**Hand-over after the visit to the toy-shop chain**

They want a GPS camera quadcopter (the craft only; the handset comes from elsewhere) for first-time pilots, who fly it over gardens and parks in calm weather. The phone shows live 720p video. It is a cheap product, and they will take 100,000 a year.

What they hold us to:

- With propellers fitted it goes into a carton space 350 mm square and 60 mm high.
- Flying mass is 175 g.
- It hovers for 12 minutes on a charge. On a fresh charge, full throttle lifts at least 1.4 times its own weight.
- The battery is a two-cell 7.4 V lithium pack, swapped by hand and charged outside the craft on the chain's own charger. The charger's four blades stand 2.5 mm apart, in this order: centre tap (1.4 mm wide), plus (3.4), minus (2.2), thermistor (1.4).
- From below, at dusk, the pilot can tell front from rear.
- Someone holding the craft can cut the motors even if its software has hung.
- Beginners will drop it on grass from about 1 m, and grass will stop a rotor at full throttle. Neither may finish it off.
- The chain's repair desk changes a motor with a screwdriver. It has no soldering iron.

We build it ourselves, as toy makers who mould our own plastics. Final assembly is by hand with small electric screwdrivers, and there is no soldering on that line either.

**Design reasoning**

**Lift and minutes**

At 175 g each rotor holds up 0.43 N. The carton allows 350 mm. Shafts on a 170 mm square with 146 mm propellers span 316 mm and leave 24 mm between neighbouring discs.

For a broad two-bladed propeller I reckon with a thrust coefficient of 0.089 and a power coefficient of 0.042. Hover then takes about 5,600 rpm and 4.7 N mm a rotor, or 2.8 W. Four rotors need 11.1 W. With a drive about two thirds efficient, and 2 W for the electronics, the pack gives 19 W, which is 2.6 A at 7.4 V. Twelve minutes use 0.52 Ah, so I take a 610 mAh pack and keep 15% in reserve.

The cheapest motor is a brushed coreless one, 8.5 by 20 mm, rated at 1.5 N mm and 70,000 rpm without load. Driving the propeller directly is simplest. With these blades, thrust is 13.3 times torque over diameter, so 0.43 N from 1.5 N mm means a propeller of 46 mm at most. Hover power goes as one over diameter, so it would be 3.2 times as high and the minutes are gone. A brushless motor could turn the large propeller directly, but each needs a three-phase controller where a brushed one needs a single transistor. I gear the brushed motor down.

Full throttle is about 7,600 rpm and 8.6 N mm. At 5:1 the motor would have to give 1.72 N mm, over its rating. At 9:1 it would have to turn at 68,400 rpm, almost its no-load speed. At 7:1 it gives 1.23 N mm at 53,200 rpm, which suits it.

**One frame for each drive**

A brass pinion of 9 teeth drives an acetal gear of 63 teeth, module 0.3. The gear is 19.3 mm across and just fits between the screw posts of the pod. The tooth force is 8.6 / 9.45 = 0.91 N, a few MPa at the tooth root. A blocked motor gives about four times that; the jolt of its armature is still to be worked out.

The mesh depends on the distance from motor to rotor shaft, 10.84 mm. If the shells held the bearings, that distance would run through two large ABS mouldings and their joint. I put the motor's bore and both bearing seats in one carrier of glass-filled nylon. The motor bore and lower seat each lie in a position zone of 0.11 mm, so the centres can close up by 0.11 mm. The tips clear the roots by 0.115 mm, so that alone does not bottom the teeth, but it leaves nothing for run-out of the gear, and every moulded gear has some. The zones must shrink before release, and the mesh is to be tested. Small crush ribs grip the bearings and the motor, which spares us tight bores in a moulding.

The rotor shaft is 3 mm stainless steel in two 683 ball bearings, 19.7 mm apart between centres. Thrust goes from the propeller's screw down the shaft to the gear, whose hub pushes up on the lower bearing's inner ring. The propeller is polypropylene, which bends in a strike. It sits on a flat and is held by one M1.6 screw. Its blades pass 1.6 mm above the motor's hood. Two rotors turn each way, so there are two hands of propeller.

**Arms, shells and what lies between them**

At this volume everything large is injection moulded. The airframe is two ABS shells with 1.2 mm walls that meet on a level joint 19 mm above the ground. Each carries half of every arm and pod. An arm made as one open channel would save screws, but it twists easily. At the pod end the arm is 10.6 by 11.7 mm, and closing it raises its torsion constant from about 18 to 920 mm⁴ (4A²t/s), as far as the screws stop the halves from sliding. Sixteen screws from below do that: four in the body, two in each arm and one in each pod's nose, which clamps lower shell, carrier and upper shell together. The shells' windows form where the mould halves meet, so neither shell needs slides.

A belly hatch for the battery would cut the floor that ties the arms and add a door. Instead the battery slides in from the tail on rails, with 0.3 mm of play. Its ABS case is 30.4 mm wide and 15.2 mm high. A latch moulded into its tray is 15 mm long and 1.5 mm thick. It lifts about 1.6 mm before a stop in the lid ends its stroke, a strain of 1.5 × 1.5 × 1.6 / 14.5² = 1.7%. The case's receptacle takes all four charger blades; the craft's own header uses plus and minus, whose unlike widths key the plug.

The flight board lies 2 mm above the battery on four silicone dampers. Its narrow tail carries the compass, about 45 mm from the nearest motor plug. The GPS module sits in a pocket under a snap-on ABS canopy, with a clear view upward. The camera is screwed behind the nose panel and looks 11.5° down. The WiFi module stands behind it, with an aluminium heat spreader over vents in the belly.

Each pod stands on a smoked polycarbonate foot with a lamp board above it, red in front and green behind.

**Current, leads and stopping**

A blocked motor draws 5.4 A through 1.12 ohm, 33 W in a 5.5 g motor. The processor reads each motor's current and cuts a blocked one after 0.1 s. If the processor hangs, its own watchdog resets it within 0.1 s, which shuts off all four motors. A 2.5 A resettable fuse for each motor stands behind both. The power button, in the belly, opens the motors' supply without any firmware.

Motor and lamp leads run inside the arms, in four clips each. They end in keyed plugs, and no two kinds of circuit share one.

**Building and mending it**

Each drive is built on the bench. The lower bearing goes on the shaft, both go into the carrier from below, the upper bearing follows from above, and the gear is pressed on last, so an anvil can always back the shaft. The motor, with its pinion on, is pushed down into its sleeve. The lamp boards and then the drives go into the lower shell, followed by the button, WiFi module, nose and flight board. The upper shell closes over them. Feet, GPS, canopy and propellers come last.

To change a motor, the repair desk takes out the battery, unclips the canopy and unplugs the GPS. It then removes 4 propeller, 8 foot and 16 shell screws. The motor pulls up out of its sleeve and unplugs.

**Check against the brief**

- *Carton, 350 × 350 × 60 mm:* met, at 316 × 316 × 53.5 mm.
- *Mass, 175 g:* missed. Shells, canopy and nose 65, battery 43, motors 22, carriers and feet 13, rotors 20, boards 11, modules with shield and spreader 16, bearings, screws and plugs 9: 199 g, 14% over. The shells are the place to save: 0.8 mm walls instead of 1.2 take off at most 65 / 3 = 22 g, and feet and rotor shafts must give the rest. That makes the drops harder to pass. Whether ABS fills so thin a wall out to the pods, and whether the whole 24 g comes off, a trial moulding must show.
- *12 minutes:* missed. At 199 g hover takes about 3.1 A, so 0.52 Ah lasts 10 minutes. At 175 g it comes to just 12, on a guessed drive efficiency; to be timed in hover.
- *Lift, 1.4 times weight:* 320 g / 199 g = 1.6 by calculation, with 7.4 V at the motors. A fresh pack should hold that under load; to be tested.
- *Battery and charger:* met, with tap, plus, minus and thermistor 2.5 mm apart, for blades 1.4, 3.4, 2.2 and 1.4 mm wide. The latch's life is to be tested.
- *720p video:* met by the bought camera and WiFi module. The module's temperature is to be tested.
- *Front from rear at dusk:* red and green lamps; brightness to be tested.
- *Cutting the motors by hand:* met by the circuit.
- *Drops from 1 m:* to be tested. The screw tubes, and the outside creases where the arms meet body and pods, have sharp corners, and I expect cracks there first. They need radii, which the model lacks.
- *Stopped rotor:* to be tested. If the processor fails too, the fuse is there for leads and board but is too slow for the winding. On a hot board a 2 A one would hold only about 1.5 A, which is full throttle, so it could open in flight and the craft would fall. The 2.5 A one holds 2.5 × 1.5 / 2 = 1.9 A there. It is sure to open only at about twice its rating, 5 A, and a blocked motor soon draws less as it warms, which is why the watchdog comes before it. Whether a blocked motor still opens the fuse soon enough is to be tested; 5.4 A is only 8% above 5 A. If not, each shunt needs a cut-off without the processor.
- *Motor change without soldering:* met, at 28 screws, if the spare comes with pinion and plug on. It must also turn the right way: red and blue leads at an A, white and black at a B. Whether a used sleeve still grips the next motor is to be tested.
- *No soldering on the final line:* met, as long as boards, modules and battery connectors come in with their leads soldered on; the rest is plugs.
- *Cheap:* not costed; parts and assembly are still to be priced.

The centre of mass lies about 3 mm behind the middle, which asks 3 / 85 = 3.5% more of the rear rotors. Still open are hoods that let dust into the gears, and a belly only 4 mm off the ground. Both are to be tested on grass: the hoods may need smaller openings, and the carton leaves 6.5 mm for taller feet.

The two hands of propeller fit every shaft, and a wrong one flips the craft at take-off. So each propeller has a raised A or B on both blades, which keeps it in balance, and the arm beside its pod has the same letter. A careless hand can still fit the wrong one. To stop that, A and B must get unlike shaft ends and bores, which aren't drawn yet.

To the buyer: the model that follows doesn't have the lighter parts yet. They hold up its release, as they decide your weight and flying time.

design.py (build123d, millimetres) builds the pieces and their assembly, and ends with product, the parts list, where each made piece names the folder of its shop programs. Its other words: bodies: what moves as one, the first standing still; joins: how the copies of a body hold; joints: a tree, each at 0 in the pose drawn; after: joints that move first; holds_by: the pair that keeps a setting, or hand, or load; stops: copies that meet at the end of a range; couples: gears, screws, belts and cables; followers: pushed along until they touch; cables: drawn only; order: each copy with the way it comes from, and how far; show: about six seconds of the product at work; comes_out: pulls right out; limbs: a latch, tab or flap that bends as part of its piece; yearly: how many are made in a year; spec: the ratings, loads, sizes and flows of such a product; drives: what moves each axis; tools: tool points with their payload; balances: it walks, flies, swims or balances; tolerances: datums, sizes and fits that matter, by piece. Part 1 of 3:

FILE: design.py
"""GPS camera quadcopter with four geared brushed motors. The nose points to -y; left and right are as seen from the nose."""
import copy
import functools
import math

from build123d import *


# Mouldings and screws
WALL = 1.2
DRAFT = 0.75  # on bosses, ribs and windows
SHUT_DRAFT = 3  # on ribs that a window cuts into, where the mould's halves shut on each other
CORNER_R, ROOT_R = WALL / 2, WALL / 4  # inside the corners between walls, and at the roots of ribs and bosses
SEAM = 19  # the joint between the shells, level from pod to pod
SCREW_D, SCREW_PILOT, SCREW_BOSS, SCREW_CLEAR = 1.7, 1.35, 3.8, 2.0  # 1.7 x 6 thread-forming screws
SCREW_WELL, SCREW_TUBE = 3.6, 5.7  # the well that hides the head, and the tube round it
SMALL_D, SMALL_PILOT, SMALL_BOSS, SMALL_CLEAR, SMALL_WELL = 1.4, 1.1, 3.2, 1.7, 3  # 1.4 thread-forming screws
PEG_D, PEG_HOLE = 1.4, 1.6
CRUSH, CRUSH_W = 0.035, 0.4  # how far a crush rib stands into the bearing that it grips, and its width
MOTOR_CRUSH, MOTOR_RIB = 0.08, 0.4  # the same for the motor's pointed ribs, which still grip in a warm, damp sleeve, and their height
PLAY = 0.15  # between mouldings that only locate each other

# Rotors
ROTOR_OFFSET = 85  # from the centre to each shaft, in x and y
FRONT_ANGLE, REAR_ANGLE = 44.5, 41.5  # of the arms, from the x axis
CORNERS = {"front left": (-1, -1), "front right": (1, -1), "rear right": (1, 1), "rear left": (-1, 1)}
A_CORNERS, B_CORNERS = ("front left", "rear right"), ("front right", "rear left")  # rotors that turn anticlockwise and clockwise, seen from above
BLADE_ANGLES = {"front left": -43.5, "front right": 40, "rear right": -35, "rear left": 42}

# Body: y, half width at the seam, shoulder x and z, crease x and z, crown z, belly z
BODY_ROWS = [(-64, 21.0, 20.0, 26.5, 16.0, 30.8, 31.6, 5.0),
             (-34, 23.8, 22.3, 30.6, 16.8, 34.7, 36.3, 4.2),
             (-4, 24.9, 23.1, 32.3, 17.4, 36.4, 38.5, 4.0),
             (26, 24.7, 23.1, 32.1, 17.9, 36.3, 38.6, 4.0),
             (56, 23.5, 22.3, 29.8, 18.4, 34.1, 36.6, 4.1),
             (86, 21.5, 20.6, 25.6, 18.0, 30.0, 33.0, 4.4)]
NOSE_Y, NOSE_TILT = -57.5, 11.5  # the joint behind the nose panel, at the seam
TAIL_Y, TAIL_SWEEP, TAIL_LEAN = 84, 27, 9  # the pointed tail, at the seam
BAND_TOP, BAND_PROUD = 23.4, 0.3  # the raised band between the arms
BODY_SCREWS = [(17.8, -46), (18.6, 62)]
LOCATING_TABS = [-8, 18, 50]  # y
SCREW_SEAT = SEAM - 1.5

# Arms: half width, height over the seam, depth under it
ARM_AT_POD, ARM_AT_MIDDLE, ARM_AT_ROOT = (5.3, 8.3, 3.4), (5.7, 9.2, 3.8), (6.5, 10.8, 4.2)
ARM_END, ARM_ROOT_X = -23.5, 29
POD_BLEND = [(0, 0, 0, 0), (2.4, 0.3, 0.2, 0.4), (4.3, 1.1, 0.8, 1.6)]  # distance on, and growth of the three sizes
ROOT_BLEND = [(0, 0, 0, 0), (3.6, 0.7, 0.3, 0.5), (7.2, 2.6, 1.0, 1.8)]
ARM_SCREWS, ARM_PILOTS = [-32, -62], [6.6, 7.8]  # x, and the depth of each pilot hole
ARM_SCREW_Y, CHANNEL_Y = -1, 2.45  # the screws stand to one side, and the leads run past on the other
CLIPS, CLIP_W, CLIP_SLOT, CLIP_FLOOR, CLIP_TOP = [-26, -40, -54, -70], 2.5, 0.9, 17.6, 21.3  # forks that pinch the leads

# Pods, with x outward from the rotor shaft: z, nose x, crease x and y, rear corner x and y, back x
POD_TOP_ROWS = [(18, 16.3, 1.8, 12.2, -19.5, 6.7, -21.1), (23.5, 15.2, -1.0, 11.7, -19.3, 6.4, -20.9), (28.2, 12.6, -3.4, 10.8, -19.1, 6.1, -20.7)]
POD_CROWN = (29.2, 7.4, -5.0, 6.6, -16.5, 4.4, -19.0)
POD_SKIRT_ROWS = [(6.8, 15.7, 1.5, 11.3, -18.8, 6.1, -20.4), (20, 16.2, 1.3, 12.2, -19.5, 6.7, -21.1)]
FACET_BULGES = (1.3, 0.7)
POD_CEILING, POD_FLOOR = 27.1, 12.3
SKIRT_STEP = (0.8, -1.5, -7)  # where the skirt's edge starts to climb, turns and levels out
HOOD_ROWS = [(27.5, 8.7, 7.9, 9.7), (42.3, 4.9, 6.3, 6.8)]  # z, nose x, half width, reach behind the motor
HOOD_WALL, RIM_TOP, HOOD_FRONT, HOOD_DIMPLE_X = 1.1, 31.2, (-8.8, -10.2), -13
HOOD_EDGE, HOOD_CORNER, HOOD_COVE = 0.4, 1.2, [(28.1, 1.0), (29.0, 0.3), (30.0, 0)]  # the cove at its foot: z and flare
HOOD_BACK = 0.3  # thickens the hood's back at its foot, where it runs into the pod's wall
SLOT_W, SLOT_FOOT, SLOT_ANGLE, SLOT_REACH = 2, 31, 38, 4.6
POD_SCREW_L, POD_SCREW_TUBE = 8, 4.4  # the screw in each pod's nose clamps lower shell, carrier and upper shell
GUARD_IN, GUARD_T, LEAD_WINDOW = 2.25, 0.8, (-13.4, 4.75, 3.3, 3.1)  # the wall round the pinion, and the lamp plug's way through the floor

# Drive
MODULE, PRESSURE_ANGLE, PINION_TEETH, GEAR_TEETH, SHIFT, BACKLASH = 0.3, 20, 9, 63, 0.3, 0.07
RATIO = GEAR_TEETH / PINION_TEETH
MESH_PLAY = 0.04
BORE_POSITION = 0.11  # the zone, across, for the axes of the carrier's motor bore and lower bearing seat, which set the mesh
MOTOR_X = -MODULE * (PINION_TEETH + GEAR_TEETH) / 2 - MESH_PLAY
MOTOR_D, MOTOR_L, MOTOR_SHAFT, MOTOR_REACH = 8.5, 20, 1.0, 5
END_PLAY = 0.3  # over the motor and under the propeller's hub
PINION_Z, PINION_L, PINION_BORE, PINION_LEAD_IN = 13.7, 3.4, 0.985, 0.15
PINION_RELIEF, PINION_RELIEF_L, DRILL_POINT = 1.1, 1.6, 140  # only the rest of the bore grips, so that pressing spares the motor
GEAR_Z, GEAR_FACE, GEAR_WEB, GEAR_RIM_R = 14.2, 2.4, 1.0, 8.0
GEAR_HUB_D, GEAR_HUB_Z, GEAR_BORE, GEAR_HOLES, GEAR_HOLE_D, GEAR_HOLE_R = 5.2, 12.8, 2.92, 6, 3.6, 5.3
BEARING_BORE, BEARING_D, BEARING_W, INNER_RING_D = 3, 7, 3, 4.3  # ball bearing 683
PLATE_Z, PLATE_TOP, COLLAR_TOP = 17.3, 18.5, 40
COLLAR_D, COLLAR_Z, TOWER_D, TOWER_BORE, SEAT_TOP = 8.8, 36.2, 5.2, 3.5, 21.5
SLEEVE_D, SLEEVE_TOP, CAGE_R = 10.5, 35.4, 9.6
EAR_X, EAR_Y, EYE_X, EAR_W, EAR_HOLE = -9.3, 7, 12.2, 3.3, 1.6
CARRIER_SCREWS, POD_SCREW_SEAT = [(EAR_X, EAR_Y), (EAR_X, -EAR_Y)], PLATE_Z - WALL
SHAFT_D, SHAFT_Z, SHAFT_L, SHAFT_CHAMFER = 3, GEAR_HUB_Z, 36, 0.3
SHAFT_FLAT, SHAFT_FLAT_L, SHAFT_KNURL_L = 1.2, 7, 4
PROP_THREAD, PROP_PITCH, PROP_THREAD_L, PROP_DRILL_L = 1.6, 0.35, 5, 6.5

# Propeller: radius, leading edge y and z, trailing edge y and z, thickness
BLADE_ROWS = [(1.8, 2.0, 50.2, -2.0, 47.2, 1.7), (4.5, 2.9, 50.4, -2.6, 46.9, 1.6), (7, 4.0, 50.5, -3.8, 46.3, 1.5),
              (9.5, 5.0, 50.6, -7.6, 44.8, 1.4), (13, 5.8, 50.6, -10.3, 44.2, 1.4), (20, 6.5, 50.6, -11.2, 44.4, 1.3),
              (32, 6.3, 50.5, -9.8, 45.5, 1.2), (45, 5.3, 50.3, -7.4, 46.7, 1.1), (58, 3.8, 49.9, -5.0, 47.8, 1.0),
              (66, 2.7, 49.6, -3.7, 48.3, 0.9), (70.5, 2.0, 49.4, -2.9, 48.5, 0.9), (73, 0.5, 49.1, -1.4, 48.8, 0.8)]
BLADE_EDGE, BLADE_CAMBER = 0.6, 0.04
HUB_Z, HUB_TOP, HUB_D, HUB_CAP_D, HUB_CAP_Z, HUB_CAP_TWIST = COLLAR_TOP + END_PLAY, 53.5, 6.2, 7.4, 47.8, 4.6
HUB_WELL_D, HUB_SEAT = 3.6, 50.2

# Raised letters that match each hand of propeller to its arm: the outline, then the holes in it
LETTERS = {"A": [[(-2.2, -2.5), (-1.2, -2.5), (-0.8, -1.3), (0.8, -1.3), (1.2, -2.5), (2.2, -2.5), (0.5, 2.5), (-0.5, 2.5)],
                 [(-0.5, -0.4), (0.5, -0.4), (0, 1.1)]],
           "B": [[(-1.8, -2.5), (1.0, -2.5), (1.8, -1.7), (1.8, -0.7), (1.2, 0), (1.8, 0.7), (1.8, 1.7), (1.0, 2.5), (-1.8, 2.5)],
                 [(-0.9, -1.6), (0.8, -1.6), (0.8, -0.45), (-0.9, -0.45)], [(-0.9, 0.45), (0.8, 0.45), (0.8, 1.6), (-0.9, 1.6)]]}
LETTER_PROUD, LETTER_ROOT = 0.3, 0.8  # how far they stand out of the surface, and reach into it
LETTER_ROW, LETTER_X, LETTER_Z = BLADE_ROWS[5], -27.5, 27.4  # their place on a blade, and on the crown of an arm

# Feet and lamps
FOOT_WALL, FOOT_ROUND = 1.1, 2.1
FOOT_LOBE, FOOT_TOE, FOOT_HEEL = (-0.5, 9.1), (10.1, 2.6), (-12.2, 6.4)  # x and radius
FOOT_SLOPE, HEEL_Z = ((1, 0), (-10, 5.5)), 5.4
FOOT_SCREWS = [(6, 6.3), (-15.3, 10.5)]  # x, and z of the head's seat
LAMP_Z, LAMP_PEG_X, LAMP_W, LAMP_BACK, LAMP_PAD = 7.5, -5.3, 8, -7.3, (-2.6, 2.5)
SMALL_BOARD_T = 0.8

# Nose panel, with z out of its face
PANEL_T, PANEL_BACK = 3.0, 0.6
GRILLE_W, GRILLE_H, GRILLE_Y, GRILLE_R, GRILLE_TOP, GRILLE_FLOOR = 35.6, 21.6, -1.2, 5.5, 2.6, 1.7
SLAT_PITCH, SLAT_GAP, SLAT_COUNT = 2.15, 1.0, 10
LENS_Y, LENS_D = -2.1, 6.4
OVAL, DISH, LENS_RING = (10.8, 9.2), (9.2, 7.6), (5.2, 4.4)  # half axes
TONGUE_X, TONGUE_Y, TONGUE_L, HOOK_REACH = 15.2, (-7.5, 5), 3.2, 1.4
CAMERA_Z, CAMERA_SCREW_X, CAMERA_HOLDER = -3.4, 7.5, 8.5

# Canopy
CATCHES, TAB_X, TAB_W, TAB_NECK, TAB_BARB, CATCH_TOP, CATCH_DROP = [-30, 54], 15, 6, 1.0, 0.5, 1.2, 3.7
PRY_W, PRY_Z = 8, 24.8  # the notch under its tail that a fingernail lifts it by
GPS_Y, GPS_W, GPS_FLOOR, SHIELD_W, SHIELD_T, PAD_W, PAD_T, SHEET_CORNER = -32, 22, 25.6, 21, 0.1, 18, 1, 1

# Battery
CASE_Y, CASE_Z, CASE_W, CASE_H, CASE_WALL, CASE_L = -21, 14.2, 30.4, 15.2, 1.0, 108  # y of its nose, z of its joint
CASE_CORNER, CASE_SWEEP = 3, 8  # its round nose corners, and its blunt end, whose flanks stand out of the tail
CELL_W, CELL_L, CELL_H, CELL_FROM = 27, 55, 11, 10  # a tenth of its height stays free for swelling
CASE_SCREWS = [(x, y) for x in (-10.5, 10.5) for y in (4.5, 100)]
LATCH_ROOT, LATCH_L, LATCH_W, LATCH_T, LATCH_DROP, LATCH_BUTTON, LATCH_TURN = 74, 15, 16, 1.5, 2.2, (7, 6), 6.3
LATCH_PLAY, NOTCH_Y, NOTCH_W = 0.5, 74, 14  # behind the catch, and the notch in the belly that it leaves by
LIP_Y, LIP_W, GRIP_RIBS, GRIP_PROUD = 104.4, 12, [100, 102, 104], 0.6  # the pull lip under its end, and the ribs on its flanks
PLUG_NECK, BLADES = (10, 5.6), [(-1.25, 3.4), (1.25, 2.2)]  # x and width: the unlike blades key the plug
CHARGE_WAYS = [(-3.75, 1.4), (3.75, 1.4)]  # centre tap and thermistor, which only the balance charger's blades enter
SOCKET_W, SOCKET_T, SOCKET_Y, SOCKET_Z = 14, 4, -24.1, (6.5, SEAM)
BAY_FLOOR, BAY_PLAY, RAIL_X = CASE_Z - CASE_H / 2, 0.3, 11
BAY_ROOF, BAY_SIDE, RAIL_T = CASE_Z + CASE_H / 2 + BAY_PLAY, CASE_W / 2 + BAY_PLAY, 1
RAIL_FROM, RAIL_TO, SIDE_RAIL_TO, RAIL_CORNER = -20, 73, 70, 0.4  # y of the rails' round ends
SIDE_RAIL_TOP, ROOF_RAIL_X, KEEPER_X, KEEPER_Y, KEEPER_RAMP = 10, 12.5, 8, (-23, -12.5), (3.5, 2)

# Boards
VOLTS, MOTOR_AMPS = 7.4, 1.5
POWER_LEAD, MOTOR_LEAD, SIGNAL_LEAD = 1.2, 1.0, 0.6  # AWG 24, 26 and 32
BOARD_W, BOARD_Y, BOARD_Z, BOARD_T = 36, (-10, 47), 23.8, 1.0
NECK_W, NECK_END, COMPASS = 21, 72, (0, 68.5)  # the board's tail carries the compass, 45 mm and more from the motors' current
DAMPERS, DAMPER_D, DAMPER_WAIST, DAMPER_FLANGE = [(x, y) for x in (-18.9, 18.9) for y in (0, 42)], 4.8, 3.6, 0.8
SHOULDER_D, SHOULDER_L, BOARD_POST = 2.4, 2.3, 4.2  # the screw's shoulder sets the damper's squeeze
POST_TOP = BOARD_Z + (BOARD_T - SHOULDER_L) / 2
# Molex Pico-Lock 205338, JST SH and Molex PicoBlade 53398: pitch, width beyond the end ways, mouth, back, height, and how far the plug stands out
PICO_LOCK, JST_SH, PICOBLADE, PLUG_DEPTH = (2, 6, 4.1, 2.4, 2, 1.3), (1, 3, 2.6, 1.7, 2.9, 2), (1.25, 3, 2.6, 1.1, 4.7, 1.2), 2.8
CONNECTORS = {"power": (PICO_LOCK, 4), "motor": (PICO_LOCK, 2), "lamp": (JST_SH, 2), "button": (JST_SH, 3), "WiFi": (JST_SH, 4), "GPS": (PICOBLADE, 4)}  # series and ways: no two alike
SOCKET_ROW_Y, SOCKET_ROW = 20, {"motor": (13.1, 5.2), "lamp": (14.4, 13.4)}  # x, and y from the row's middle
ARM_SOCKETS = {(corner, load): (sx * x, SOCKET_ROW_Y + sy * y, -sx * 90) for corner, (sx, sy) in CORNERS.items() for load, (x, y) in SOCKET_ROW.items()}  # x, y, turn
NOSE_SOCKETS = {"power": (0, -5.1, 180), "WiFi": (-11.2, -6.4, 180), "button": (10.7, -6.4, 180), "GPS": (5, 6.9, 180)}
AERIAL_SOCKET, AERIAL_AXIS, BAROMETER, FOAM_W, FOAM_T = (6.5, 62.4), 1.8, (-6.2, 61.5), 6, 3
BUTTON_Y, BUTTON_D, BUTTON_FLANGE, BUTTON_Z, BUTTON_SEAT, BUTTON_PLAY, SWITCH_TRAVEL = -38, 8, 10.4, 4.5, 5.9, 0.3, 0.25
GATE_FLAT = 4.6  # from the button's axis to the flat on its flange
BUTTON_TRAVEL = BUTTON_PLAY + SWITCH_TRAVEL
SWITCH_H, SWITCH_BODY_H, SWITCH_BOARD, SWITCH_Z, SWITCH_SCREW_X, SWITCH_PADS = 4.3, 3.5, (21, 12), 12.2, 8, [(-1.2, 4.5), (1.2, 4.5)]
WIFI_SIZE, WIFI_Z, WIFI_HOLE, WIFI_CAN = (28, 22), 16.5, (11.5, 8.7), (15, 12, 2)
SPREADER_W, SPREADER_L, SPREADER_H, SPREADER_T, SPREADER_BEND, SPREADER_Y = 30, 14, 11.5, 0.5, 0.5, -37
SPREADER_PILOT = (-10, 2)  # x and diameter
VENT_W, NOSE_VENTS, SIDE_VENTS = 1.4, [-6, -3, 0, 3, 6], [11.8, 14.6]

UP, DOWN = 1, -1
BASE = (Align.CENTER, Align.CENTER, Align.MIN)
HANG = (Align.CENTER, Align.CENTER, Align.MAX)


def tan(degrees):
    return math.tan(math.radians(degrees))


def both(points):
    """The points, and their mirror images across x = 0."""
    return [(side * x, y) for x, y in points for side in (1, -1)]


def row_at(y):
    """The body's sizes at y, on the curve through its rows."""
    weights = [math.prod((y - b[0]) / (a[0] - b[0]) for b in BODY_ROWS if b is not a) for a in BODY_ROWS]
    return [sum(weight * row[k] for weight, row in zip(weights, BODY_ROWS)) for k in range(8)]


def pod_place(sx, sy):
    """A pod's frame: the origin under its rotor shaft, x outward along its arm."""
    angle = math.radians(FRONT_ANGLE if sy < 0 else REAR_ANGLE)
    return Location((sx * ROTOR_OFFSET, sy * ROTOR_OFFSET, 0), (0, 0, math.degrees(math.atan2(sy * math.sin(angle), sx * math.cos(angle)))))


def spot(place, x, y=0, z=0):
    return (place * Pos(x, y, z)).position


PODS = {corner: pod_place(*signs) for corner, signs in CORNERS.items()}
NOSE = Plane((0, NOSE_Y, SEAM), x_dir=(1, 0, 0), z_dir=(0, -1, -tan(NOSE_TILT)))


def in_pods(shapes):
    return [place * copy.deepcopy(shape) for place in PODS.values() for shape in shapes]


def post(x, y, d, root, tip, draft=DRAFT):
    """A round boss or pin from z = root to z = tip, d across at its tip."""
    height = abs(tip - root)
    with BuildPart() as part:
        with BuildSketch(Plane((x, y, root), x_dir=(1, 0, 0), z_dir=(0, 0, tip - root))):
            Circle(d / 2 + height * tan(draft))
        extrude(amount=height, taper=draft)
    return part.solid()


def rib(x, y, width, length, root, tip, corner=0, draft=DRAFT):
    """A rib or window from z = root to z = tip, width (x) by length (y) at its tip."""
    height = abs(tip - root)
    grow = height * tan(draft)
    with BuildPart() as part:
        with BuildSketch(Plane((x, y, root), x_dir=(1, 0, 0), z_dir=(0, 0, tip - root))) as outline:
            Rectangle(width + 2 * grow, length + 2 * grow)
            if corner:
                fillet(outline.vertices(), corner + grow)
        extrude(amount=height, taper=draft)
    return part.solid()


def tub(x, y, width, length, root, tip, corner, edge, draft=DRAFT):
    """A pocket that is sunk from z = root to z = tip, or the wall round it, with round corners and a round lower edge."""
    with BuildPart() as part:
        add(rib(x, y, width, length, root, tip, corner, draft))
        fillet(part.edges().group_by(Axis.Z)[0], edge)
    return part.solid()


def letter(name, plane):
    """A raised letter that starts from a plane under the surface; its sides are upright, so that it leaves the mould."""
    outline, *holes = LETTERS[name]
    with BuildPart() as part:
        with BuildSketch(plane):
            Polygon(*outline, align=None)
            for hole in holes:
                Polygon(*hole, align=None, mode=Mode.SUBTRACT)
        extrude(amount=LETTER_ROOT + LETTER_PROUD, dir=(0, 0, 1))
    return part.solid()


def rooted(room, *groups):
    """A room less the ribs and bosses that stand in it, group by group, each with a fillet round its root."""
    ends = room.bounding_box()
    with BuildPart() as part:
        add(room)
        for group in groups:
            add(group, mode=Mode.SUBTRACT)
            fillet([edge for edge in part.edges(Select.NEW) if edge.bounding_box().min.Z < ends.max.Z - 0.01], ROOT_R)
    return part.solid()


def bowed(a, b, bulge, normal):
    """An arc from a to b that stands out by bulge, to the right as seen against the normal."""
    a, b = Vector(a), Vector(b)
    return Edge.make_three_point_arc(a, (a + b) / 2 + (b - a).cross(Vector(normal)).normalized() * bulge, b)


def closed(*edges):
    """A face from edges that follow each other, with straight lines across the gaps."""
    gaps = [(a @ 1, b @ 0) for a, b in zip(edges, edges[1:] + edges[:1])]
    lines = [[Edge.make_line(*gap)] if (gap[1] - gap[0]).length > 1e-4 else [] for gap in gaps]
    return Face(Wire([e for edge, line in zip(edges, lines) for e in (edge, *line)]))


def flank_section(row, inset):
    """The upper shell across the body: two bowed flanks and the deck."""
    y, half, shoulder_x, shoulder_z = row[:4]
    foot = SEAM - 2 - inset
    foot_x, top_x, top = half + 0.03 * (SEAM - foot) - inset, shoulder_x - 0.85 * inset, shoulder_z - inset
    bulge = 0.013 * (top - foot)
    return closed(bowed((foot_x, y, foot), (top_x, y, top), bulge, (0, -1, 0)), bowed((-top_x, y, top), (-foot_x, y, foot), bulge, (0, -1, 0)))


def belly_edges(row, inset, top):
    """The lower shell across the body: two flanks that round into a slightly crowned belly."""
    y, half, belly = row[0], row[1] - inset, row[7] + inset
    flank = [(half + 0.05 * (top - SEAM), top), (half - 0.7, belly + 4.4 - inset / 2), (half - 1.8 + inset / 3, belly + 1.3), (row[1] - 9, belly + 0.6)]
    right = [Vector(x, y, z) for x, z in flank]
    left = [Vector(-x, y, z) for x, z in flank]
    return Edge.make_bezier(*left), Edge.make_bezier(left[-1], Vector(0, y, belly - 0.6), right[-1]), Edge.make_bezier(*right[::-1])


def crown_edges(row):
    """The canopy across the body: a land, a sloping shoulder and a small step on each side of the crowned top."""
    y, _, shoulder_x, shoulder_z, crease_x, crease_z, crown = row[:7]
    side = [(shoulder_x, shoulder_z + 0.04), (shoulder_x - 0.15, shoulder_z + 0.7), (crease_x + 0.4, crease_z - 0.6), (crease_x, crease_z)]
    right = [Vector(x, y, z) for x, z in side]
    left = [Vector(-x, y, z) for x, z in side]
    return (Edge.make_line(*right[:2]), bowed(*right[1:3], 0.25, (0, -1, 0)), Edge.make_line(*right[2:]),
            Edge.make_three_point_arc(right[3], (0, y, crown), left[3]),
            Edge.make_line(left[3], left[2]), bowed(left[2], left[1], 0.25, (0, -1, 0)), Edge.make_line(left[1], left[0]))


def crown_room_section(row):
    y, _, shoulder_x, shoulder_z, crease_x, crease_z, crown = row[:7]
    foot, knee = (shoulder_x - 0.7, shoulder_z - 0.6), (crease_x - 0.4, crease_z - 1.4)
    return closed(bowed((foot[0], y, foot[1]), (knee[0], y, knee[1]), 0.25, (0, -1, 0)),
                  Edge.make_three_point_arc((knee[0], y, knee[1]), (0, y, crown - 1.1), (-knee[0], y, knee[1])),
                  bowed((-knee[0], y, knee[1]), (-foot[0], y, foot[1]), 0.25, (0, -1, 0)))


def hull(sections, way, inset=0):
    """A loft along the body, cut to the pointed tail."""
    with BuildPart() as part:
        loft(sections)
        for side in (1, -1):
            face = Plane((0, TAIL_Y, SEAM), z_dir=(side * tan(TAIL_SWEEP), 1, way * tan(TAIL_LEAN)))
            split(bisect_by=face.offset(-inset), keep=Keep.BOTTOM)
    return part.solid()


def arch(centre, across, height, way, past):
    """An arm's half section over the seam (UP) or under it (DOWN); it runs on past the seam."""
    lean = across.normalized() * 0.07
    poles = [(across + lean * past, -past), (across - lean * 0.8 * height, 0.8 * height), (across * 0.92, 1.2 * height + 0.1 * past)]
    poles += [(-reach, rise) for reach, rise in poles[::-1]]
    return closed(Edge.make_bezier(*[centre + reach + Vector(0, 0, way * rise) for reach, rise in poles]))


def arm_section(sy, t, way, inset=0, blend=(0, 0, 0, 0)):
    """A right arm at t (0 at the pod, 1 at the root): square to the arm at the pod, along the body's side at the root."""
    place = pod_place(1, sy)
    start = spot(place, ARM_END, 0, SEAM)
    along = (spot(place, ARM_END - 1, 0, SEAM) - start)
    length = (ARM_ROOT_X - start.X) / along.X
    sizes = [a * (1 - t) * (1 - 2 * t) + 4 * b * t * (1 - t) + c * t * (2 * t - 1) + more - inset
             for a, b, c, more in zip(ARM_AT_POD, ARM_AT_MIDDLE, ARM_AT_ROOT, blend[1:])]
    square = Vector(along.Y, -along.X)
    across = square + along * (-square.X / along.X * min(max(t, 0), 1))
    centre = start + along * (t * length + (blend[0] / -along.X if t else -blend[0]))
    return arch(centre, across * sizes[0], sizes[1 if way == UP else 2], way, 0.6 + inset / 4)


def arms(way, inset=0):
    """The four arms' halves with their blends, or the rooms inside them."""
    lofts = []
    for sy in (-1, 1):
        if inset:
            lofts.append([arm_section(sy, t, way, inset) for t in (-0.1, 0.55, 1.2)])
        else:
            lofts.append([arm_section(sy, t, way) for t in (0, 0.5, 1)])
            lofts.append([arm_section(sy, 0, way, blend=step) for step in POD_BLEND])
            lofts.append([arm_section(sy, 1, way, blend=step) for step in ROOT_BLEND])
    right = [Solid.make_loft([face.outer_wire() for face in sections]) for sections in lofts]
    return right + [arm.mirror(Plane.YZ) for arm in right]


def pod_section(row, inset=0):
    """A pod in plan: a pointed nose, two bowed facets a side and a round back."""
    z, nose, crease_x, crease_y, corner_x, corner_y, back = row
    side = [(nose - 1.3 * inset, 0), (crease_x, crease_y - 1.05 * inset), (corner_x + 0.75 * inset, corner_y - 0.85 * inset)]
    a, b = [Vector(x, y, z) for x, y in side], [Vector(x, -y, z) for x, y in side]
    front, rear = (bulge * (1 - 0.08 * inset) for bulge in FACET_BULGES)
    return closed(bowed(a[0], a[1], front, (0, 0, 1)), bowed(a[1], a[2], rear, (0, 0, 1)), Edge.make_three_point_arc(a[2], (back + inset, 0, z), b[2]),
                  bowed(b[2], b[1], rear, (0, 0, 1)), bowed(b[1], b[0], front, (0, 0, 1)))


def between(rows, z):
    """The row at z on the straight line through two rows."""
    t = (z - rows[0][0]) / (rows[1][0] - rows[0][0])
    return [a + (b - a) * t for a, b in zip(*rows)]


def hood_section(z, inset=0, flare=0):
    """The rim and hood in plan: a drop round the shaft tower and the motor."""
    _, nose, half, reach = between(HOOD_ROWS, z)
    nose, half, reach = nose + 1.3 * (flare - inset), half + flare - inset, reach + flare / 5 - inset
    side = [(nose, 0), (0, 0.82 * half - 0.1 * inset), (MOTOR_X, half), (MOTOR_X - 0.72 * reach, 0.72 * half)]
    points = [(x, y, z) for x, y in side] + [(MOTOR_X - reach, 0, z)] + [(x, -y, z) for x, y in side[::-1]]
    ends = [Vector(-0.5, 0.87), Vector(0.5, 0.87)]
    return closed(Edge.make_spline(points, ends, parameters=[0, 9, 19, 26, 32, 38, 45, 55, 64], scale=False))


def band():
    """The raised band on each flank, which runs out along the rear arms."""
    edge = [(row_at(y)[1] + BAND_PROUD, y) for y in (-24, 3, 28)]
    rear = PODS["rear right"]
    with BuildPart() as part:
        with BuildSketch(Plane.XY.offset(SEAM - 0.3)):
            with BuildLine():
                ThreePointArc(*edge)
                Polyline(edge[2], (20, edge[2][1]), (20, edge[0][1]), edge[0])
            make_face()
            Polygon(*[tuple(spot(rear, x, y))[:2] for x, y in ((-86, -7.45), (-61, -4.9), (-61, -2), (-86, -2))], align=None)
        extrude(amount=BAND_TOP - SEAM + 0.3, taper=1.5)
        mirror(about=Plane.YZ)
    return part.solids()


def ahead_of_nose():
    """All that lies in front of the nose panel's joint, between the front arms."""
    with BuildPart() as part:
        add(rib(0, -100, 50, 100, SEAM - 5, 40, draft=5))
        split(bisect_by=NOSE, keep=Keep.TOP)
    return part.solid()


def bay_mouth(way):
    """The notch in each shell's tail that the battery goes through."""
    with BuildPart() as part:
        add(rib(0, 110, 2 * BAY_SIDE, 80, SEAM - 2 * way, BAY_ROOF if way == UP else BAY_FLOOR))
        if way == DOWN:
            fillet(part.edges().filter_by(Axis.Y).group_by(Axis.Z)[0], 1.2)
    return part.solid()


def rails(x, width, start, end, root, tip):
    """A pair of the battery bay's rails, from y = start to y = end."""
    return [rib(side * x, (start + end) / 2, width, end - start, root, tip, RAIL_CORNER) for side in (1, -1)]


def lower_mouths():
    """The notches in the lower shell's ends: for the battery, for its catch and for the nose panel's tongues."""
    return [bay_mouth(DOWN), rib(0, NOTCH_Y + 10, NOTCH_W, 20, BAY_FLOOR + 1, 2, 2), rib(0, -90, 2 * (TONGUE_X + WALL + PLAY), 73, SEAM + 2, SEAM + TONGUE_Y[0] + 0.15)]


def keeper(x):
    """A rib that holds the battery's nose down; its ramp catches the nose before the blades meet the plug."""
    with BuildPart() as part:
        add(rib(x, sum(KEEPER_Y) / 2, RAIL_T, KEEPER_Y[1] - KEEPER_Y[0], 34, BAY_ROOF))
        split(bisect_by=Plane((x, KEEPER_Y[1] - KEEPER_RAMP[0], BAY_ROOF), z_dir=(0, -KEEPER_RAMP[1], KEEPER_RAMP[0])), keep=Keep.TOP)
    return part.solid() - rib(x, GPS_Y, 4, GPS_W + WALL, 36, GPS_FLOOR - WALL / 2)


def shell(skin, room, fittings, holes, openings, mouths, way):
    """A half shell: its skin, hollowed round its bosses and ribs, with its holes, its windows and the notches in its rim."""
    with BuildPart() as part:
        add(skin)
        if way == DOWN:
            add([piece.split(Plane.XY.offset(SEAM)) for piece in fittings if piece.bounding_box().max.Z > SEAM + 0.1])
        else:
            add([piece.split(Plane.XY.offset(SEAM), Keep.BOTTOM) for piece in fittings if piece.bounding_box().min.Z < SEAM - 0.1])
        add(room.cut(*fittings), mode=Mode.SUBTRACT)
        add([*holes, *openings, *mouths], mode=Mode.SUBTRACT)
    return part.part


@functools.cache
def upper_skin():
    with BuildPart() as pod:
        loft([pod_section(row) for row in POD_TOP_ROWS])
        loft([pod_section(POD_TOP_ROWS[-1]), pod_section(POD_CROWN)], ruled=True)
        top = HOOD_ROWS[1][0]
        loft([*[hood_section(z, flare=flare) for z, flare in HOOD_COVE], hood_section(top - HOOD_EDGE), hood_section(top, HOOD_EDGE)], ruled=True)
    with BuildPart() as skin:
        add(hull([flank_section(row, 0) for row in BODY_ROWS], UP))
        add([*arms(UP), *in_pods([pod.solid()])])
        crown = Plane((LETTER_X, 0, LETTER_Z - LETTER_ROOT), x_dir=(0, -1, 0), z_dir=(0, 0, 1))
        add([place * letter("A" if corner in A_CORNERS else "B", crown) for corner, place in PODS.items()])
        add(band())
        split(bisect_by=Plane.XY.offset(SEAM), keep=Keep.TOP)
    return skin.part


@functools.cache
def upper_room():
    with BuildPart() as pod:
        loft([pod_section((z, *row[1:]), WALL) for row, z in zip(POD_TOP_ROWS, (SEAM - 1.4, 22.8, POD_CEILING))])
        fillet([edge for edge in pod.edges() if edge.center().Z > SEAM], CORNER_R)
        turns, roof = [math.radians(angle) for angle in (0, 25, 50, 75)], HOOD_ROWS[1][0] - HOOD_WALL
        cove = [hood_section(roof - CORNER_R * (math.sin(turns[-1]) - math.sin(turn)), HOOD_WALL + CORNER_R * (1 - math.cos(turn))) for turn in turns]
        loft([hood_section(POD_CEILING - CORNER_R - 0.2, HOOD_WALL + HOOD_BACK, HOOD_BACK), cove[0]], ruled=True)
        loft(cove)
    with BuildPart() as body:
        add(hull([flank_section(row, WALL) for row in BODY_ROWS], UP, WALL))
        fillet([edge for edge in body.edges() if edge.center().Z > SEAM and edge.center().Y > NOSE_Y], CORNER_R)

    # The wall round the GPS module's pocket, and the rails that roof the battery bay from its mouth to the board
    width = GPS_W + 0.6 + 2 * WALL
    pocket = tub(0, GPS_Y, width, width, 34, GPS_FLOOR - WALL, 2, CORNER_R + WALL, SHUT_DRAFT)
    with BuildPart() as room:
        add(rooted(body.solid(), [pocket, *rails(ROOF_RAIL_X, RAIL_T, BOARD_Y[1] + 1, RAIL_TO, 32, BAY_ROOF)]))
        add([*arms(UP, WALL), *in_pods([pod.solid()])])
    return room.part


@functools.cache
def upper_features():
    # Two bosses in each arm, and one in each pod's nose that stands on the carrier's eye
    fittings = [post(x, ARM_SCREW_Y, SCREW_BOSS, 30, SEAM) for x in ARM_SCREWS]
    holes = [post(x, ARM_SCREW_Y, SCREW_PILOT - 0.1, SEAM - 1, SEAM + depth, 0.6) for x, depth in zip(ARM_SCREWS, ARM_PILOTS)]
    fittings += [post(EYE_X, 0, SMALL_BOSS, 28, PLATE_TOP), rib(EYE_X + 2, 0, 4, 2.6, 28, SEAM + 0.3)]
    holes.append(post(EYE_X, 0, SMALL_PILOT - 0.08, PLATE_TOP - 1, POD_SCREW_SEAT + POD_SCREW_L + 0.6, 0.6))
    fittings, holes = in_pods(fittings), in_pods(holes) + [ahead_of_nose()]
    for x, y in both(BODY_SCREWS):
        fittings += [post(x, y, SCREW_BOSS, 32, SEAM), rib(x + math.copysign(3, x), y, 4, 1.2 if y < 0 else 2.6, 32, SEAM + 0.5)]
        holes.append(post(x, y, SCREW_PILOT - 0.1, SEAM - 1, SEAM + 8.6, 0.6))

    # Pocket of the GPS module, the way of its lead, and two windows in the deck; the bridge between them ties the rear arms
    openings = [tub(0, GPS_Y, GPS_W + 0.6, GPS_W + 0.6, 36, GPS_FLOOR, 0.8, CORNER_R, SHUT_DRAFT), rib(0, -15, 2 * KEEPER_X - 4, 18, 36, GPS_FLOOR + 0.8, 1),
                rib(0, 5, 30, 32, 36, GPS_FLOOR + 1, 2), rib(0, 56, GPS_W - 2, 34, 36, GPS_FLOOR - 1, 2), rib(0, TAIL_Y, PRY_W, 14, 36, PRY_Z, 1)]

    # Ribs that hold down the nose panel, the battery socket and the battery's nose
    for side in (1, -1):
        fittings += [rib(side * (TONGUE_X + WALL / 2), NOSE_Y + 1.3, WALL, 2, 30, SEAM + TONGUE_Y[1] + 0.7),
                     rib(side * 5.2, SOCKET_Y, WALL, 3, GPS_FLOOR - 0.5, SOCKET_Z[1] + PLAY), keeper(side * KEEPER_X)]

    # Catches for the canopy's tabs
    for x, y in both([(TAB_X + TAB_NECK + 0.1, y) for y in CATCHES]):
        deck, side = row_at(y)[3], math.copysign(1, x)
        fittings.append(rib(x + side * 0.3, y, 1.8, TAB_W + 2.6, deck + 1, deck - CATCH_DROP, draft=SHUT_DRAFT))
        openings += [rib(x - side * 1.1, y, 2.2, TAB_W + 0.3, deck + 2, deck - CATCH_DROP - 0.5), rib(x, y, 1.2, TAB_W + 0.6, deck + 2, deck - CATCH_TOP)]

    # Each hood is open toward its rotor shaft and has two slots; a rib under its top holds the motor down
    top = HOOD_ROWS[1][0]
    fittings += in_pods([rib(MOTOR_X - 5.2, 0, 4.4, 0.9, top, PLATE_TOP + MOTOR_L + END_PLAY)])
    with BuildPart() as front:
        with BuildSketch(Plane.XZ) as notch:
            Polygon((HOOD_FRONT[0], RIM_TOP), (12, RIM_TOP), (12, top + 0.5), (HOOD_FRONT[1], top + 0.5), align=None)
            fillet(notch.vertices().group_by(Axis.Y)[0].sort_by(Axis.X)[0], HOOD_CORNER)
        extrude(amount=10, both=True)
    slots = [Pos(MOTOR_X, 0) * Rot(0, 0, side * SLOT_ANGLE) * rib(-SLOT_REACH - 3, 0, 6, SLOT_W, top + 0.5, SLOT_FOOT, 0.5) for side in (1, -1)]
    dimple = post(HOOD_DIMPLE_X, 0, 1.4, top + 1, top - 0.12)
    return fittings, holes, openings + in_pods([front.solid(), *slots, dimple])


def make_upper_shell():
    return shell(upper_skin(), upper_room(), *upper_features(), [bay_mouth(UP)], UP)


@functools.cache
def lower_skin():
    low = POD_SKIRT_ROWS[0][0]
    with BuildPart() as hollow:  # under the pod's floor, where the foot and the lamp board go
        loft([pod_section(between(POD_SKIRT_ROWS, z), inset) for z, inset in ((low - 0.5, 0.95), (POD_FLOOR, 1.5))], ruled=True)
        fillet([edge for edge in hollow.edges() if edge.center().Z > low], ROOT_R)
        with BuildSketch(Plane.XZ):
            with BuildLine():
                start, turn, level = (SKIRT_STEP[0], low - 0.5), (SKIRT_STEP[1], POD_FLOOR), (SKIRT_STEP[2], POD_FLOOR)
                Bezier(start, turn, level)
                Polyline(level, (-23, POD_FLOOR), (-23, low - 0.5), start)
            make_face()
        extrude(amount=14, both=True)
        add([post(FOOT_SCREWS[0][0], 0, SCREW_BOSS, POD_FLOOR + 0.5, LAMP_Z + SMALL_BOARD_T), post(LAMP_PEG_X, 0, 2.6, POD_FLOOR + 0.5, LAMP_Z + SMALL_BOARD_T),
             post(LAMP_PEG_X, 0, PEG_D, LAMP_Z + 1, LAMP_Z - 0.3)], mode=Mode.SUBTRACT)
    with BuildPart() as pod:
        loft([pod_section(row) for row in POD_SKIRT_ROWS], ruled=True)
        add(hollow.part, mode=Mode.SUBTRACT)
    with BuildPart() as skin:
        add(hull([closed(*belly_edges(row, 0, SEAM + 2)) for row in BODY_ROWS], DOWN))
        split(bisect_by=NOSE, keep=Keep.BOTTOM)
        add([*arms(DOWN), *in_pods([pod.solid()])])
        split(bisect_by=Plane.XY.offset(SEAM), keep=Keep.BOTTOM)
    return skin.part


def small_posts():
    """Place and top of each post of the switch board and the WiFi module."""
    posts = [(x, y, SWITCH_Z) for x, y in both([(SWITCH_SCREW_X, BUTTON_Y)])]
    return posts + [(x, y, WIFI_Z) for x, y in both([(WIFI_HOLE[0], BUTTON_Y + side * WIFI_HOLE[1]) for side in (1, -1)])]


@functools.cache
def lower_room():
    with BuildPart() as pod:
        loft([pod_section(between(POD_SKIRT_ROWS, z), WALL) for z in (POD_FLOOR + WALL, SEAM + 1.4)], ruled=True)
        fillet([edge for edge in pod.edges() if edge.center().Z < SEAM], CORNER_R)
    with BuildPart() as body:
        add(hull([closed(*belly_edges(row, WALL, SEAM + 2)) for row in BODY_ROWS], DOWN, WALL))
        split(bisect_by=NOSE.offset(-WALL), keep=Keep.BOTTOM)
        ends = [edge for edge in body.edges().sort_by(Axis.X, reverse=True) if edge.center().Z < SEAM and edge.length < TAIL_Y]  # of the nose wall and the tail walls
        fillet(ends, CORNER_R)

    # The battery bay's floor and side rails, the seat of its socket, the power button's guide and the small posts
    bay = rails(RAIL_X, WALL, RAIL_FROM, RAIL_TO, 3, BAY_FLOOR) + rails(BAY_SIDE + PLAY + RAIL_T / 2, RAIL_T, RAIL_FROM, SIDE_RAIL_TO, 3, SIDE_RAIL_TOP)
    seats = [rib(0, SOCKET_Y - 0.1, SOCKET_W + 2.8, SOCKET_T + 2.3, 3, CASE_Z, 1), post(0, BUTTON_Y, BUTTON_FLANGE + 2.4, 3, BUTTON_SEAT + 1.5)]
    posts = [post(x, y, SMALL_BOSS, 3, top) for x, y, top in small_posts()]
    with BuildPart() as room:
        add(rooted(body.solid(), bay, seats + posts))
        add([*arms(DOWN, WALL), *in_pods([pod.solid()])])
    return room.part


def screw_well(x, y, seat, top):
    """The well of a screw that is driven from below, and the hole above it."""
    return [post(x, y, SCREW_WELL, -1, seat), post(x, y, SCREW_CLEAR, seat - 0.5, top + 0.3, 0)]


@functools.cache
def lower_features():
    """Bosses and ribs, the holes in them, and the windows in the skin, all."""
    # Each arm: screw tubes with a socket for the upper boss, and the clips of the leads
    fittings, holes, openings = [], [], []
    for x in ARM_SCREWS:
        fittings += [post(x, ARM_SCREW_Y, SCREW_TUBE, 13, SEAM + 0.8), rib(x, ARM_SCREW_Y - 3.5, 4, 2.6, 13, SEAM - 0.1)]
        holes.append(post(x, ARM_SCREW_Y, SCREW_BOSS + 0.2, SEAM + 1.3, SEAM, 6))
        openings += screw_well(x, ARM_SCREW_Y, SCREW_SEAT, SEAM - 0.3)
    for x in CLIPS:
        fittings += [rib(x, CHANNEL_Y, WALL, CLIP_W, 15, CLIP_TOP), rib(x, CHANNEL_Y + 2, WALL - 0.2, 2.4, 15, SEAM - 0.1)]
        holes.append(rib(x, CHANNEL_Y, 3, CLIP_SLOT, CLIP_TOP + 1, CLIP_FLOOR))

    # Each pod: seats of the carrier, the tube of the nose screw, the pinion's guard and the foot's screws
    for x, y in CARRIER_SCREWS:
        fittings += [post(x, y, SMALL_BOSS, POD_FLOOR, PLATE_Z), rib(x, y + math.copysign(2, y), 2.6, 3, POD_FLOOR, PLATE_Z - 0.3)]
        holes.append(post(x, y, SMALL_PILOT, PLATE_Z + 1, POD_FLOOR + 0.7, 0))
        holes.append(post(x, y, EAR_W + 2 * PLAY, SEAM + 1, PLATE_Z))  # room in the wall for the carrier's ear
    fittings += [post(EYE_X, 0, POD_SCREW_TUBE, POD_FLOOR, PLATE_Z), rib(EYE_X + 1.5, 0, 4, 7, POD_FLOOR, PLATE_Z - 0.3)]
    openings += [post(EYE_X, 0, SMALL_WELL, 4, POD_SCREW_SEAT), post(EYE_X, 0, SMALL_CLEAR, POD_SCREW_SEAT - 0.5, PLATE_Z + 0.3, 0)]
    fittings.append(rib(MOTOR_X - 1.3, 0, 4.4, 2 * (GUARD_IN + GUARD_T), POD_FLOOR, PLATE_Z - 0.4, 0.6))
    holes.append(rib(MOTOR_X + 0.2, 0, 2 * GUARD_IN + 0.4, 2 * GUARD_IN, PLATE_Z + 1, POD_FLOOR + GUARD_T, 1))
    fittings.append(post(FOOT_SCREWS[1][0], 0, SCREW_BOSS, POD_FLOOR, PLATE_Z - 0.2))
    openings += [post(x, 0, SCREW_PILOT, LAMP_Z, top, 0) for (x, _), top in zip(FOOT_SCREWS, (POD_FLOOR + WALL + 0.3, PLATE_Z))]
    floor = (POD_FLOOR - 0.5, POD_FLOOR + WALL + 0.3)
    openings += [post(0, 0, GEAR_HUB_D + 1.2, *floor), rib(*LEAD_WINDOW, *floor), post(0, 6, 3.4, *floor), post(0, -6, 3.4, *floor)]
    fittings, holes, openings = in_pods(fittings), in_pods(holes), in_pods(openings)

    # Body screws and locating tabs
    for x, y in both(BODY_SCREWS):
        fittings += [post(x, y, SCREW_TUBE, 3, SEAM), rib(x + math.copysign(3.5, x), y, 5, 4, 3, SEAM - 0.5)]
        openings += screw_well(x, y, SCREW_SEAT, SEAM)
    for x, y in both([(row_at(y)[1] - WALL - 0.85, y) for y in LOCATING_TABS]):
        fittings += [rib(x, y, 1, 3, SEAM - 1, SEAM + 1.5, draft=3), rib(x + math.copysign(0.7, x), y, 2.8, 3.4, 3, SEAM - 0.3)]

    # Battery bay: the latch's window and the socket's pocket
    window = LATCH_BUTTON[1] + 4
    openings.append(rib(0, CASE_Y + LATCH_ROOT + LATCH_L + LATCH_PLAY - 0.1 - window / 2, LATCH_BUTTON[0] + 4, window, 2, BAY_FLOOR, 1))
    holes += [rib(0, SOCKET_Y, SOCKET_W + 2 * PLAY, SOCKET_T + 2 * PLAY, WIFI_Z, SOCKET_Z[0]), rib(0, SOCKET_Y + 3, PLUG_NECK[0] + 2.4, 3, WIFI_Z, SOCKET_Z[0] + 3)]

    # Posts of the flight board, tied to the wall and to the side rail
    for x, y in DAMPERS:
        fittings += [post(x, y, BOARD_POST, 3, POST_TOP), rib(x + math.copysign(3.5, x), y, 7, 1, 3, SEAM - 1), rib(x - math.copysign(1.6, x), y, 2.2, 3.6, 3, SIDE_RAIL_TOP - 0.3)]
        holes.append(post(x, y, SCREW_PILOT - 0.1, BOARD_Z, BOARD_Z - 8, 0.6))
        openings.append(post(x, y, BOARD_POST - 1.9, 2, BOARD_Z - 8 - WALL))

    # Power button's bore, pilot holes of the small posts, vents
    holes.append(post(0, BUTTON_Y, BUTTON_FLANGE + 0.4, BUTTON_SEAT + 2, BUTTON_SEAT))
    openings.append(post(0, BUTTON_Y, BUTTON_D + 0.4, 2, BUTTON_SEAT))
    holes += [post(x, y, SMALL_PILOT - 0.08, top + 1, top - 5.5, 0.6) for x, y, top in small_posts()]
    openings += [rib(x, -49, VENT_W, 5, 2, 7, 0.5) for x in NOSE_VENTS]
    openings += [rib(x, y, VENT_W, 10, 2, 7.5, 0.5) for x, y in both([(x, BUTTON_Y) for x in SIDE_VENTS])]
    return fittings, holes, openings


def make_lower_shell():
    return shell(lower_skin(), lower_room(), *lower_features(), lower_mouths(), DOWN)


@functools.cache
def canopy_skin():
    return hull([closed(*crown_edges(row)) for row in BODY_ROWS], UP)


@functools.cache
def canopy_room():
    return hull([crown_room_section(row) for row in BODY_ROWS], UP, WALL)


def canopy_tabs():
    """Four snap tabs, and the notch in each that leaves its barb, whose back slopes at 45 degrees so that it pulls out."""
    tabs, notches = [], []
    for side, y in both([(1, y) for y in CATCHES]):
        deck = row_at(y)[3]
        tip, thick = deck - CATCH_DROP - 1.8, TAB_NECK + TAB_BARB
        with BuildPart() as tab:
            add(rib(side * (TAB_X + thick / 2), y, thick, TAB_W - 0.2, deck + 6, tip, draft=0.6))
            chamfer(tab.edges().filter_by(Axis.Y).group_by(Axis.Z)[0].sort_by(Axis.X)[-1 if side > 0 else 0], 0.9)
        tabs.append(tab.solid())
        with BuildPart() as notch:
            neck, barb, top = TAB_X + TAB_NECK, deck - CATCH_DROP, deck - CATCH_TOP + 0.2
            with BuildSketch(Plane.XZ.offset(-y)):
                outline = [(neck, top), (neck, barb), (neck + 1, barb - 1), (neck + 40, barb - 1), (neck + 40, top)]
                Polygon(*[(side * x, z) for x, z in outline[::side]], align=None)
            extrude(amount=TAB_W / 2 + 1, both=True)
        notches.append(notch.solid())
    return tabs, notches


def make_canopy():
    tabs, notches = canopy_tabs()
    with BuildPart() as canopy:
        add(canopy_skin())
        add([tab & Pos(0, tab.center().Y, row_at(tab.center().Y)[3] + 1) * Solid.make_box(60, 10, 10, Plane((-30, -5, -10))) for tab in tabs])
        add(canopy_room().cut(*tabs), mode=Mode.SUBTRACT)
        add([*notches, ahead_of_nose()], mode=Mode.SUBTRACT)
    return canopy.part


def panel_section(z, inset):
    """The nose panel's outline: the body's own at the joint, drawn in by inset."""
    stretch = math.hypot(1, tan(NOSE_TILT))
    top, low = row_at(NOSE_Y - 2.2), row_at(NOSE_Y + 1.5)
    half = row_at(NOSE_Y)[1]
    right = [(half, 0), (top[2], top[3] - SEAM + 0.4), (top[4] + 0.2, top[5] - SEAM)]
    flank = [(half, 0), (half - 0.7, low[7] + 4.4 - SEAM), (half - 1.8, low[7] + 1.3 - SEAM), (half - 9, low[7] + 0.6 - SEAM)]
    at = lambda x, y: Vector(x * (1 - inset / half), (y + 0.6) * (stretch - inset / 13.5) - 0.6, z)
    edges = []
    for side in (1, -1):
        a, b, c = [at(side * x, y) for x, y in right]
        edges.append([Edge.make_bezier(*[at(side * x, y) for x, y in flank[::-side]]),
                      bowed(*(a, b)[::side], 0.1, (0, 0, 1)), bowed(*(b, c)[::side], 0.2, (0, 0, 1))][::side])
    crown = Edge.make_three_point_arc(at(*right[2]), at(0, top[6] - SEAM), at(-right[2][0], right[2][1]))
    belly = Edge.make_bezier(at(-flank[3][0], flank[3][1]), at(0, low[7] - 0.6 - SEAM), at(*flank[3]))
    return closed(*edges[0], crown, *edges[1], belly)

def make_nose_panel():
    with BuildSketch() as grille:
        with Locations((0, GRILLE_Y)):
            Trapezoid(GRILLE_W + 0.8, GRILLE_H, 86, rotation=180)
        fillet(grille.vertices(), GRILLE_R)
    with BuildPart() as panel:
        loft([panel_section(0, 0), panel_section(PANEL_T - 1.2, 0.2)], ruled=True)
        loft([panel_section(z, inset) for z, inset in ((PANEL_T - 1.2, 0.2), (PANEL_T - 0.4, 0.55), (PANEL_T, 1.3))])

        # Sunk grille of slats round a raised oval, dished toward the lens
        with BuildSketch(Plane.XY.offset(GRILLE_TOP)):
            add(grille.sketch)
        extrude(amount=1, mode=Mode.SUBTRACT)
        with BuildSketch(Plane.XY.offset(GRILLE_FLOOR)):
            with Locations((0, GRILLE_Y)):
                with GridLocations(1, SLAT_PITCH, 1, SLAT_COUNT):
                    Rectangle(GRILLE_W + 2, SLAT_GAP)
            add(grille.sketch, mode=Mode.INTERSECT)
        extrude(amount=1, mode=Mode.SUBTRACT)
        with BuildSketch(Plane.XY.offset(GRILLE_FLOOR)):
            with Locations((0, LENS_Y)):
                Ellipse(*OVAL)
        extrude(amount=PANEL_T - GRILLE_FLOOR)
        for z, axes in ((PANEL_T, DISH), (PANEL_T - 0.7, LENS_RING)):
            with BuildSketch(Plane.XY.offset(z)):
                with Locations((0, LENS_Y)):
                    Ellipse(*axes)
        loft(mode=Mode.SUBTRACT)
        with BuildSketch(Plane.XY.offset(PANEL_T - 0.7)):
            with Locations((0, LENS_Y)):
                Ellipse(LENS_RING[0] - 0.5, LENS_RING[1] - 0.5)
        extrude(amount=0.6)

        # Back: hollowed, with the camera's bosses and two hooked tongues
        with BuildSketch():
            add(panel_section(0, 1.6))
            with Locations(*both([(TONGUE_X + WALL / 2 + 5, TONGUE_Y[0] / 2)])):
                Rectangle(10, -TONGUE_Y[0], mode=Mode.SUBTRACT)
        extrude(amount=PANEL_BACK, dir=(0, 0, 1), mode=Mode.SUBTRACT)
        for side in (1, -1):
            add(post(side * CAMERA_SCREW_X, LENS_Y, SMALL_BOSS, PANEL_BACK, CAMERA_Z))
            add(post(side * CAMERA_SCREW_X, LENS_Y, SMALL_PILOT, CAMERA_Z, PANEL_BACK + 0.8, 0), mode=Mode.SUBTRACT)
            add(rib(side * (TONGUE_X + WALL / 2), sum(TONGUE_Y) / 2, WALL - 0.1, TONGUE_Y[1] - TONGUE_Y[0] - 0.1, PANEL_BACK, -TONGUE_L))
            add(rib(side * (TONGUE_X + WALL + HOOK_REACH / 2 - 0.3), TONGUE_Y[0] / 2, HOOK_REACH + 0.6, -TONGUE_Y[0] - 1, -WALL - PLAY, -TONGUE_L))
        with Locations((0, LENS_Y, PANEL_T)):
            Hole(LENS_D / 2 + 0.1)
    return panel.part


def foot_body(inset, top):
    """The foot's two lobes: a pointed one that stands on the ground under the gear, and a higher, round one under the pinion."""
    (x0, z0), (x1, z1) = FOOT_SLOPE
    (lobe_x, lobe_r), (toe_x, toe_r), (heel_x, heel_r) = [(x, r - inset + (top - POD_FLOOR) * tan(1)) for x, r in (FOOT_LOBE, FOOT_TOE, FOOT_HEEL)]
    sine = (lobe_r - toe_r) / (toe_x - lobe_x)
    cosine = math.sqrt(1 - sine ** 2)
    with BuildPart() as lobe:
        with BuildSketch(Plane.XY.offset(top)):
            with Locations((lobe_x, 0)):
                Circle(lobe_r)
            with Locations((toe_x, 0)):
                Circle(toe_r)
            touch = [(lobe_x + lobe_r * sine, -lobe_r * cosine), (toe_x + toe_r * sine, -toe_r * cosine)]
            Polygon(*touch, *[(x, -y) for x, y in touch[::-1]], align=None)
        extrude(amount=inset - top, taper=1)
        split(bisect_by=Plane((x0, 0, z0), z_dir=(z1 - z0, 0, x0 - x1)).offset(inset), keep=Keep.TOP)
        soles = [face for face in lobe.faces().filter_by(GeomType.PLANE) if face.normal_at().Z < -0.5]
        fillet(list({edge for face in soles for edge in face.edges()}), FOOT_ROUND - inset)
    with BuildPart() as heel:
        with BuildSketch(Plane.XY.offset(top)):
            with Locations((heel_x, 0)):
                Circle(heel_r)
        extrude(amount=HEEL_Z + inset - top, taper=1)
        fillet(heel.edges().group_by(Axis.Z)[0], FOOT_ROUND - inset)
    return lobe.solid() + heel.solid()


def foot_features():
    """Screw tubes and their wells."""
    tops = (LAMP_Z, POD_FLOOR)
    return ([post(x, 0, SCREW_TUBE, -1, top) for (x, _), top in zip(FOOT_SCREWS, tops)],
            [cut for (x, seat), top in zip(FOOT_SCREWS, tops) for cut in screw_well(x, 0, seat, top)])


def make_foot():
    tubes, wells = foot_features()
    with BuildPart() as foot:
        add(foot_body(0, POD_FLOOR))
        add(foot_body(FOOT_WALL, POD_FLOOR + 1).cut(*tubes), mode=Mode.SUBTRACT)
        add(wells, mode=Mode.SUBTRACT)
    return foot.part


def make_motor_carrier():
    with BuildPart() as carrier:
        # Gear cage: a ring on three spokes, with an ear for each of its three screws
        with BuildSketch(Plane.XY.offset(PLATE_Z)):
            Circle(CAGE_R)
            Circle(CAGE_R - 1.4, mode=Mode.SUBTRACT)
            Rectangle(2 * EYE_X - 2, 2.6)
            Rectangle(1.6, 2 * CAGE_R - 1)
            Circle(COLLAR_D / 2 + 0.5)
            with Locations((EYE_X - 1.2, 0)):
                SlotCenterToCenter(2.4, EAR_W)
            with Locations((MOTOR_X, 0)):
                Circle(SLEEVE_D / 2 + 0.5)
            with Locations((EAR_X, 0)):
                SlotCenterToCenter(2 * EAR_Y, EAR_W, rotation=90)
            with Locations((EAR_X + 2.2, 0)):
                Rectangle(4.4, 2 * EAR_Y - 0.6)
        extrude(amount=PLATE_TOP - PLATE_Z)
        add(rib(EYE_X - 5.2, 0, 6.2, WALL, PLATE_TOP, SEAT_TOP - 0.3))  # the gusset that carries a knock on the hub to the outer screw

        # Shaft tower with a bearing seat at each end
        with BuildSketch(Plane.XZ):
            Polygon((0, PLATE_TOP), (COLLAR_D / 2 + 0.2, PLATE_TOP), (COLLAR_D / 2 + 0.1, SEAT_TOP), (TOWER_D / 2, SEAT_TOP + 0.6), (TOWER_D / 2, COLLAR_Z - 0.6),
                    (COLLAR_D / 2 + 0.06, COLLAR_Z), (COLLAR_D / 2, COLLAR_TOP), (0, COLLAR_TOP), align=None)
        revolve(axis=Axis.Z)
        with Locations((0, 0, SEAT_TOP)):
            Box(1, TOWER_D + 2, COLLAR_Z - SEAT_TOP, align=BASE)
            Box(TOWER_D + 2, 1, COLLAR_Z - SEAT_TOP, align=BASE)

        # Motor sleeve, tied to the tower by a pierced web, with a window on each side
        add(post(MOTOR_X, 0, SLEEVE_D, PLATE_TOP, SLEEVE_TOP))
        with Locations((MOTOR_X / 2 + 0.5, 0, PLATE_TOP)):
            Box(5, 1.2, SLEEVE_TOP - PLATE_TOP, align=BASE)
        with BuildSketch(Plane.XZ):
            with Locations((-4.3, 31.5)):
                SlotOverall(5, 1.8, rotation=90)
            with Locations((MOTOR_X + 1.6, 29)):
                SlotOverall(9, 2.2, rotation=90)
        extrude(amount=SLEEVE_D, both=True, mode=Mode.SUBTRACT)
        for bore in carrier_bores():
            add(bore, mode=Mode.SUBTRACT)
    return carrier.part
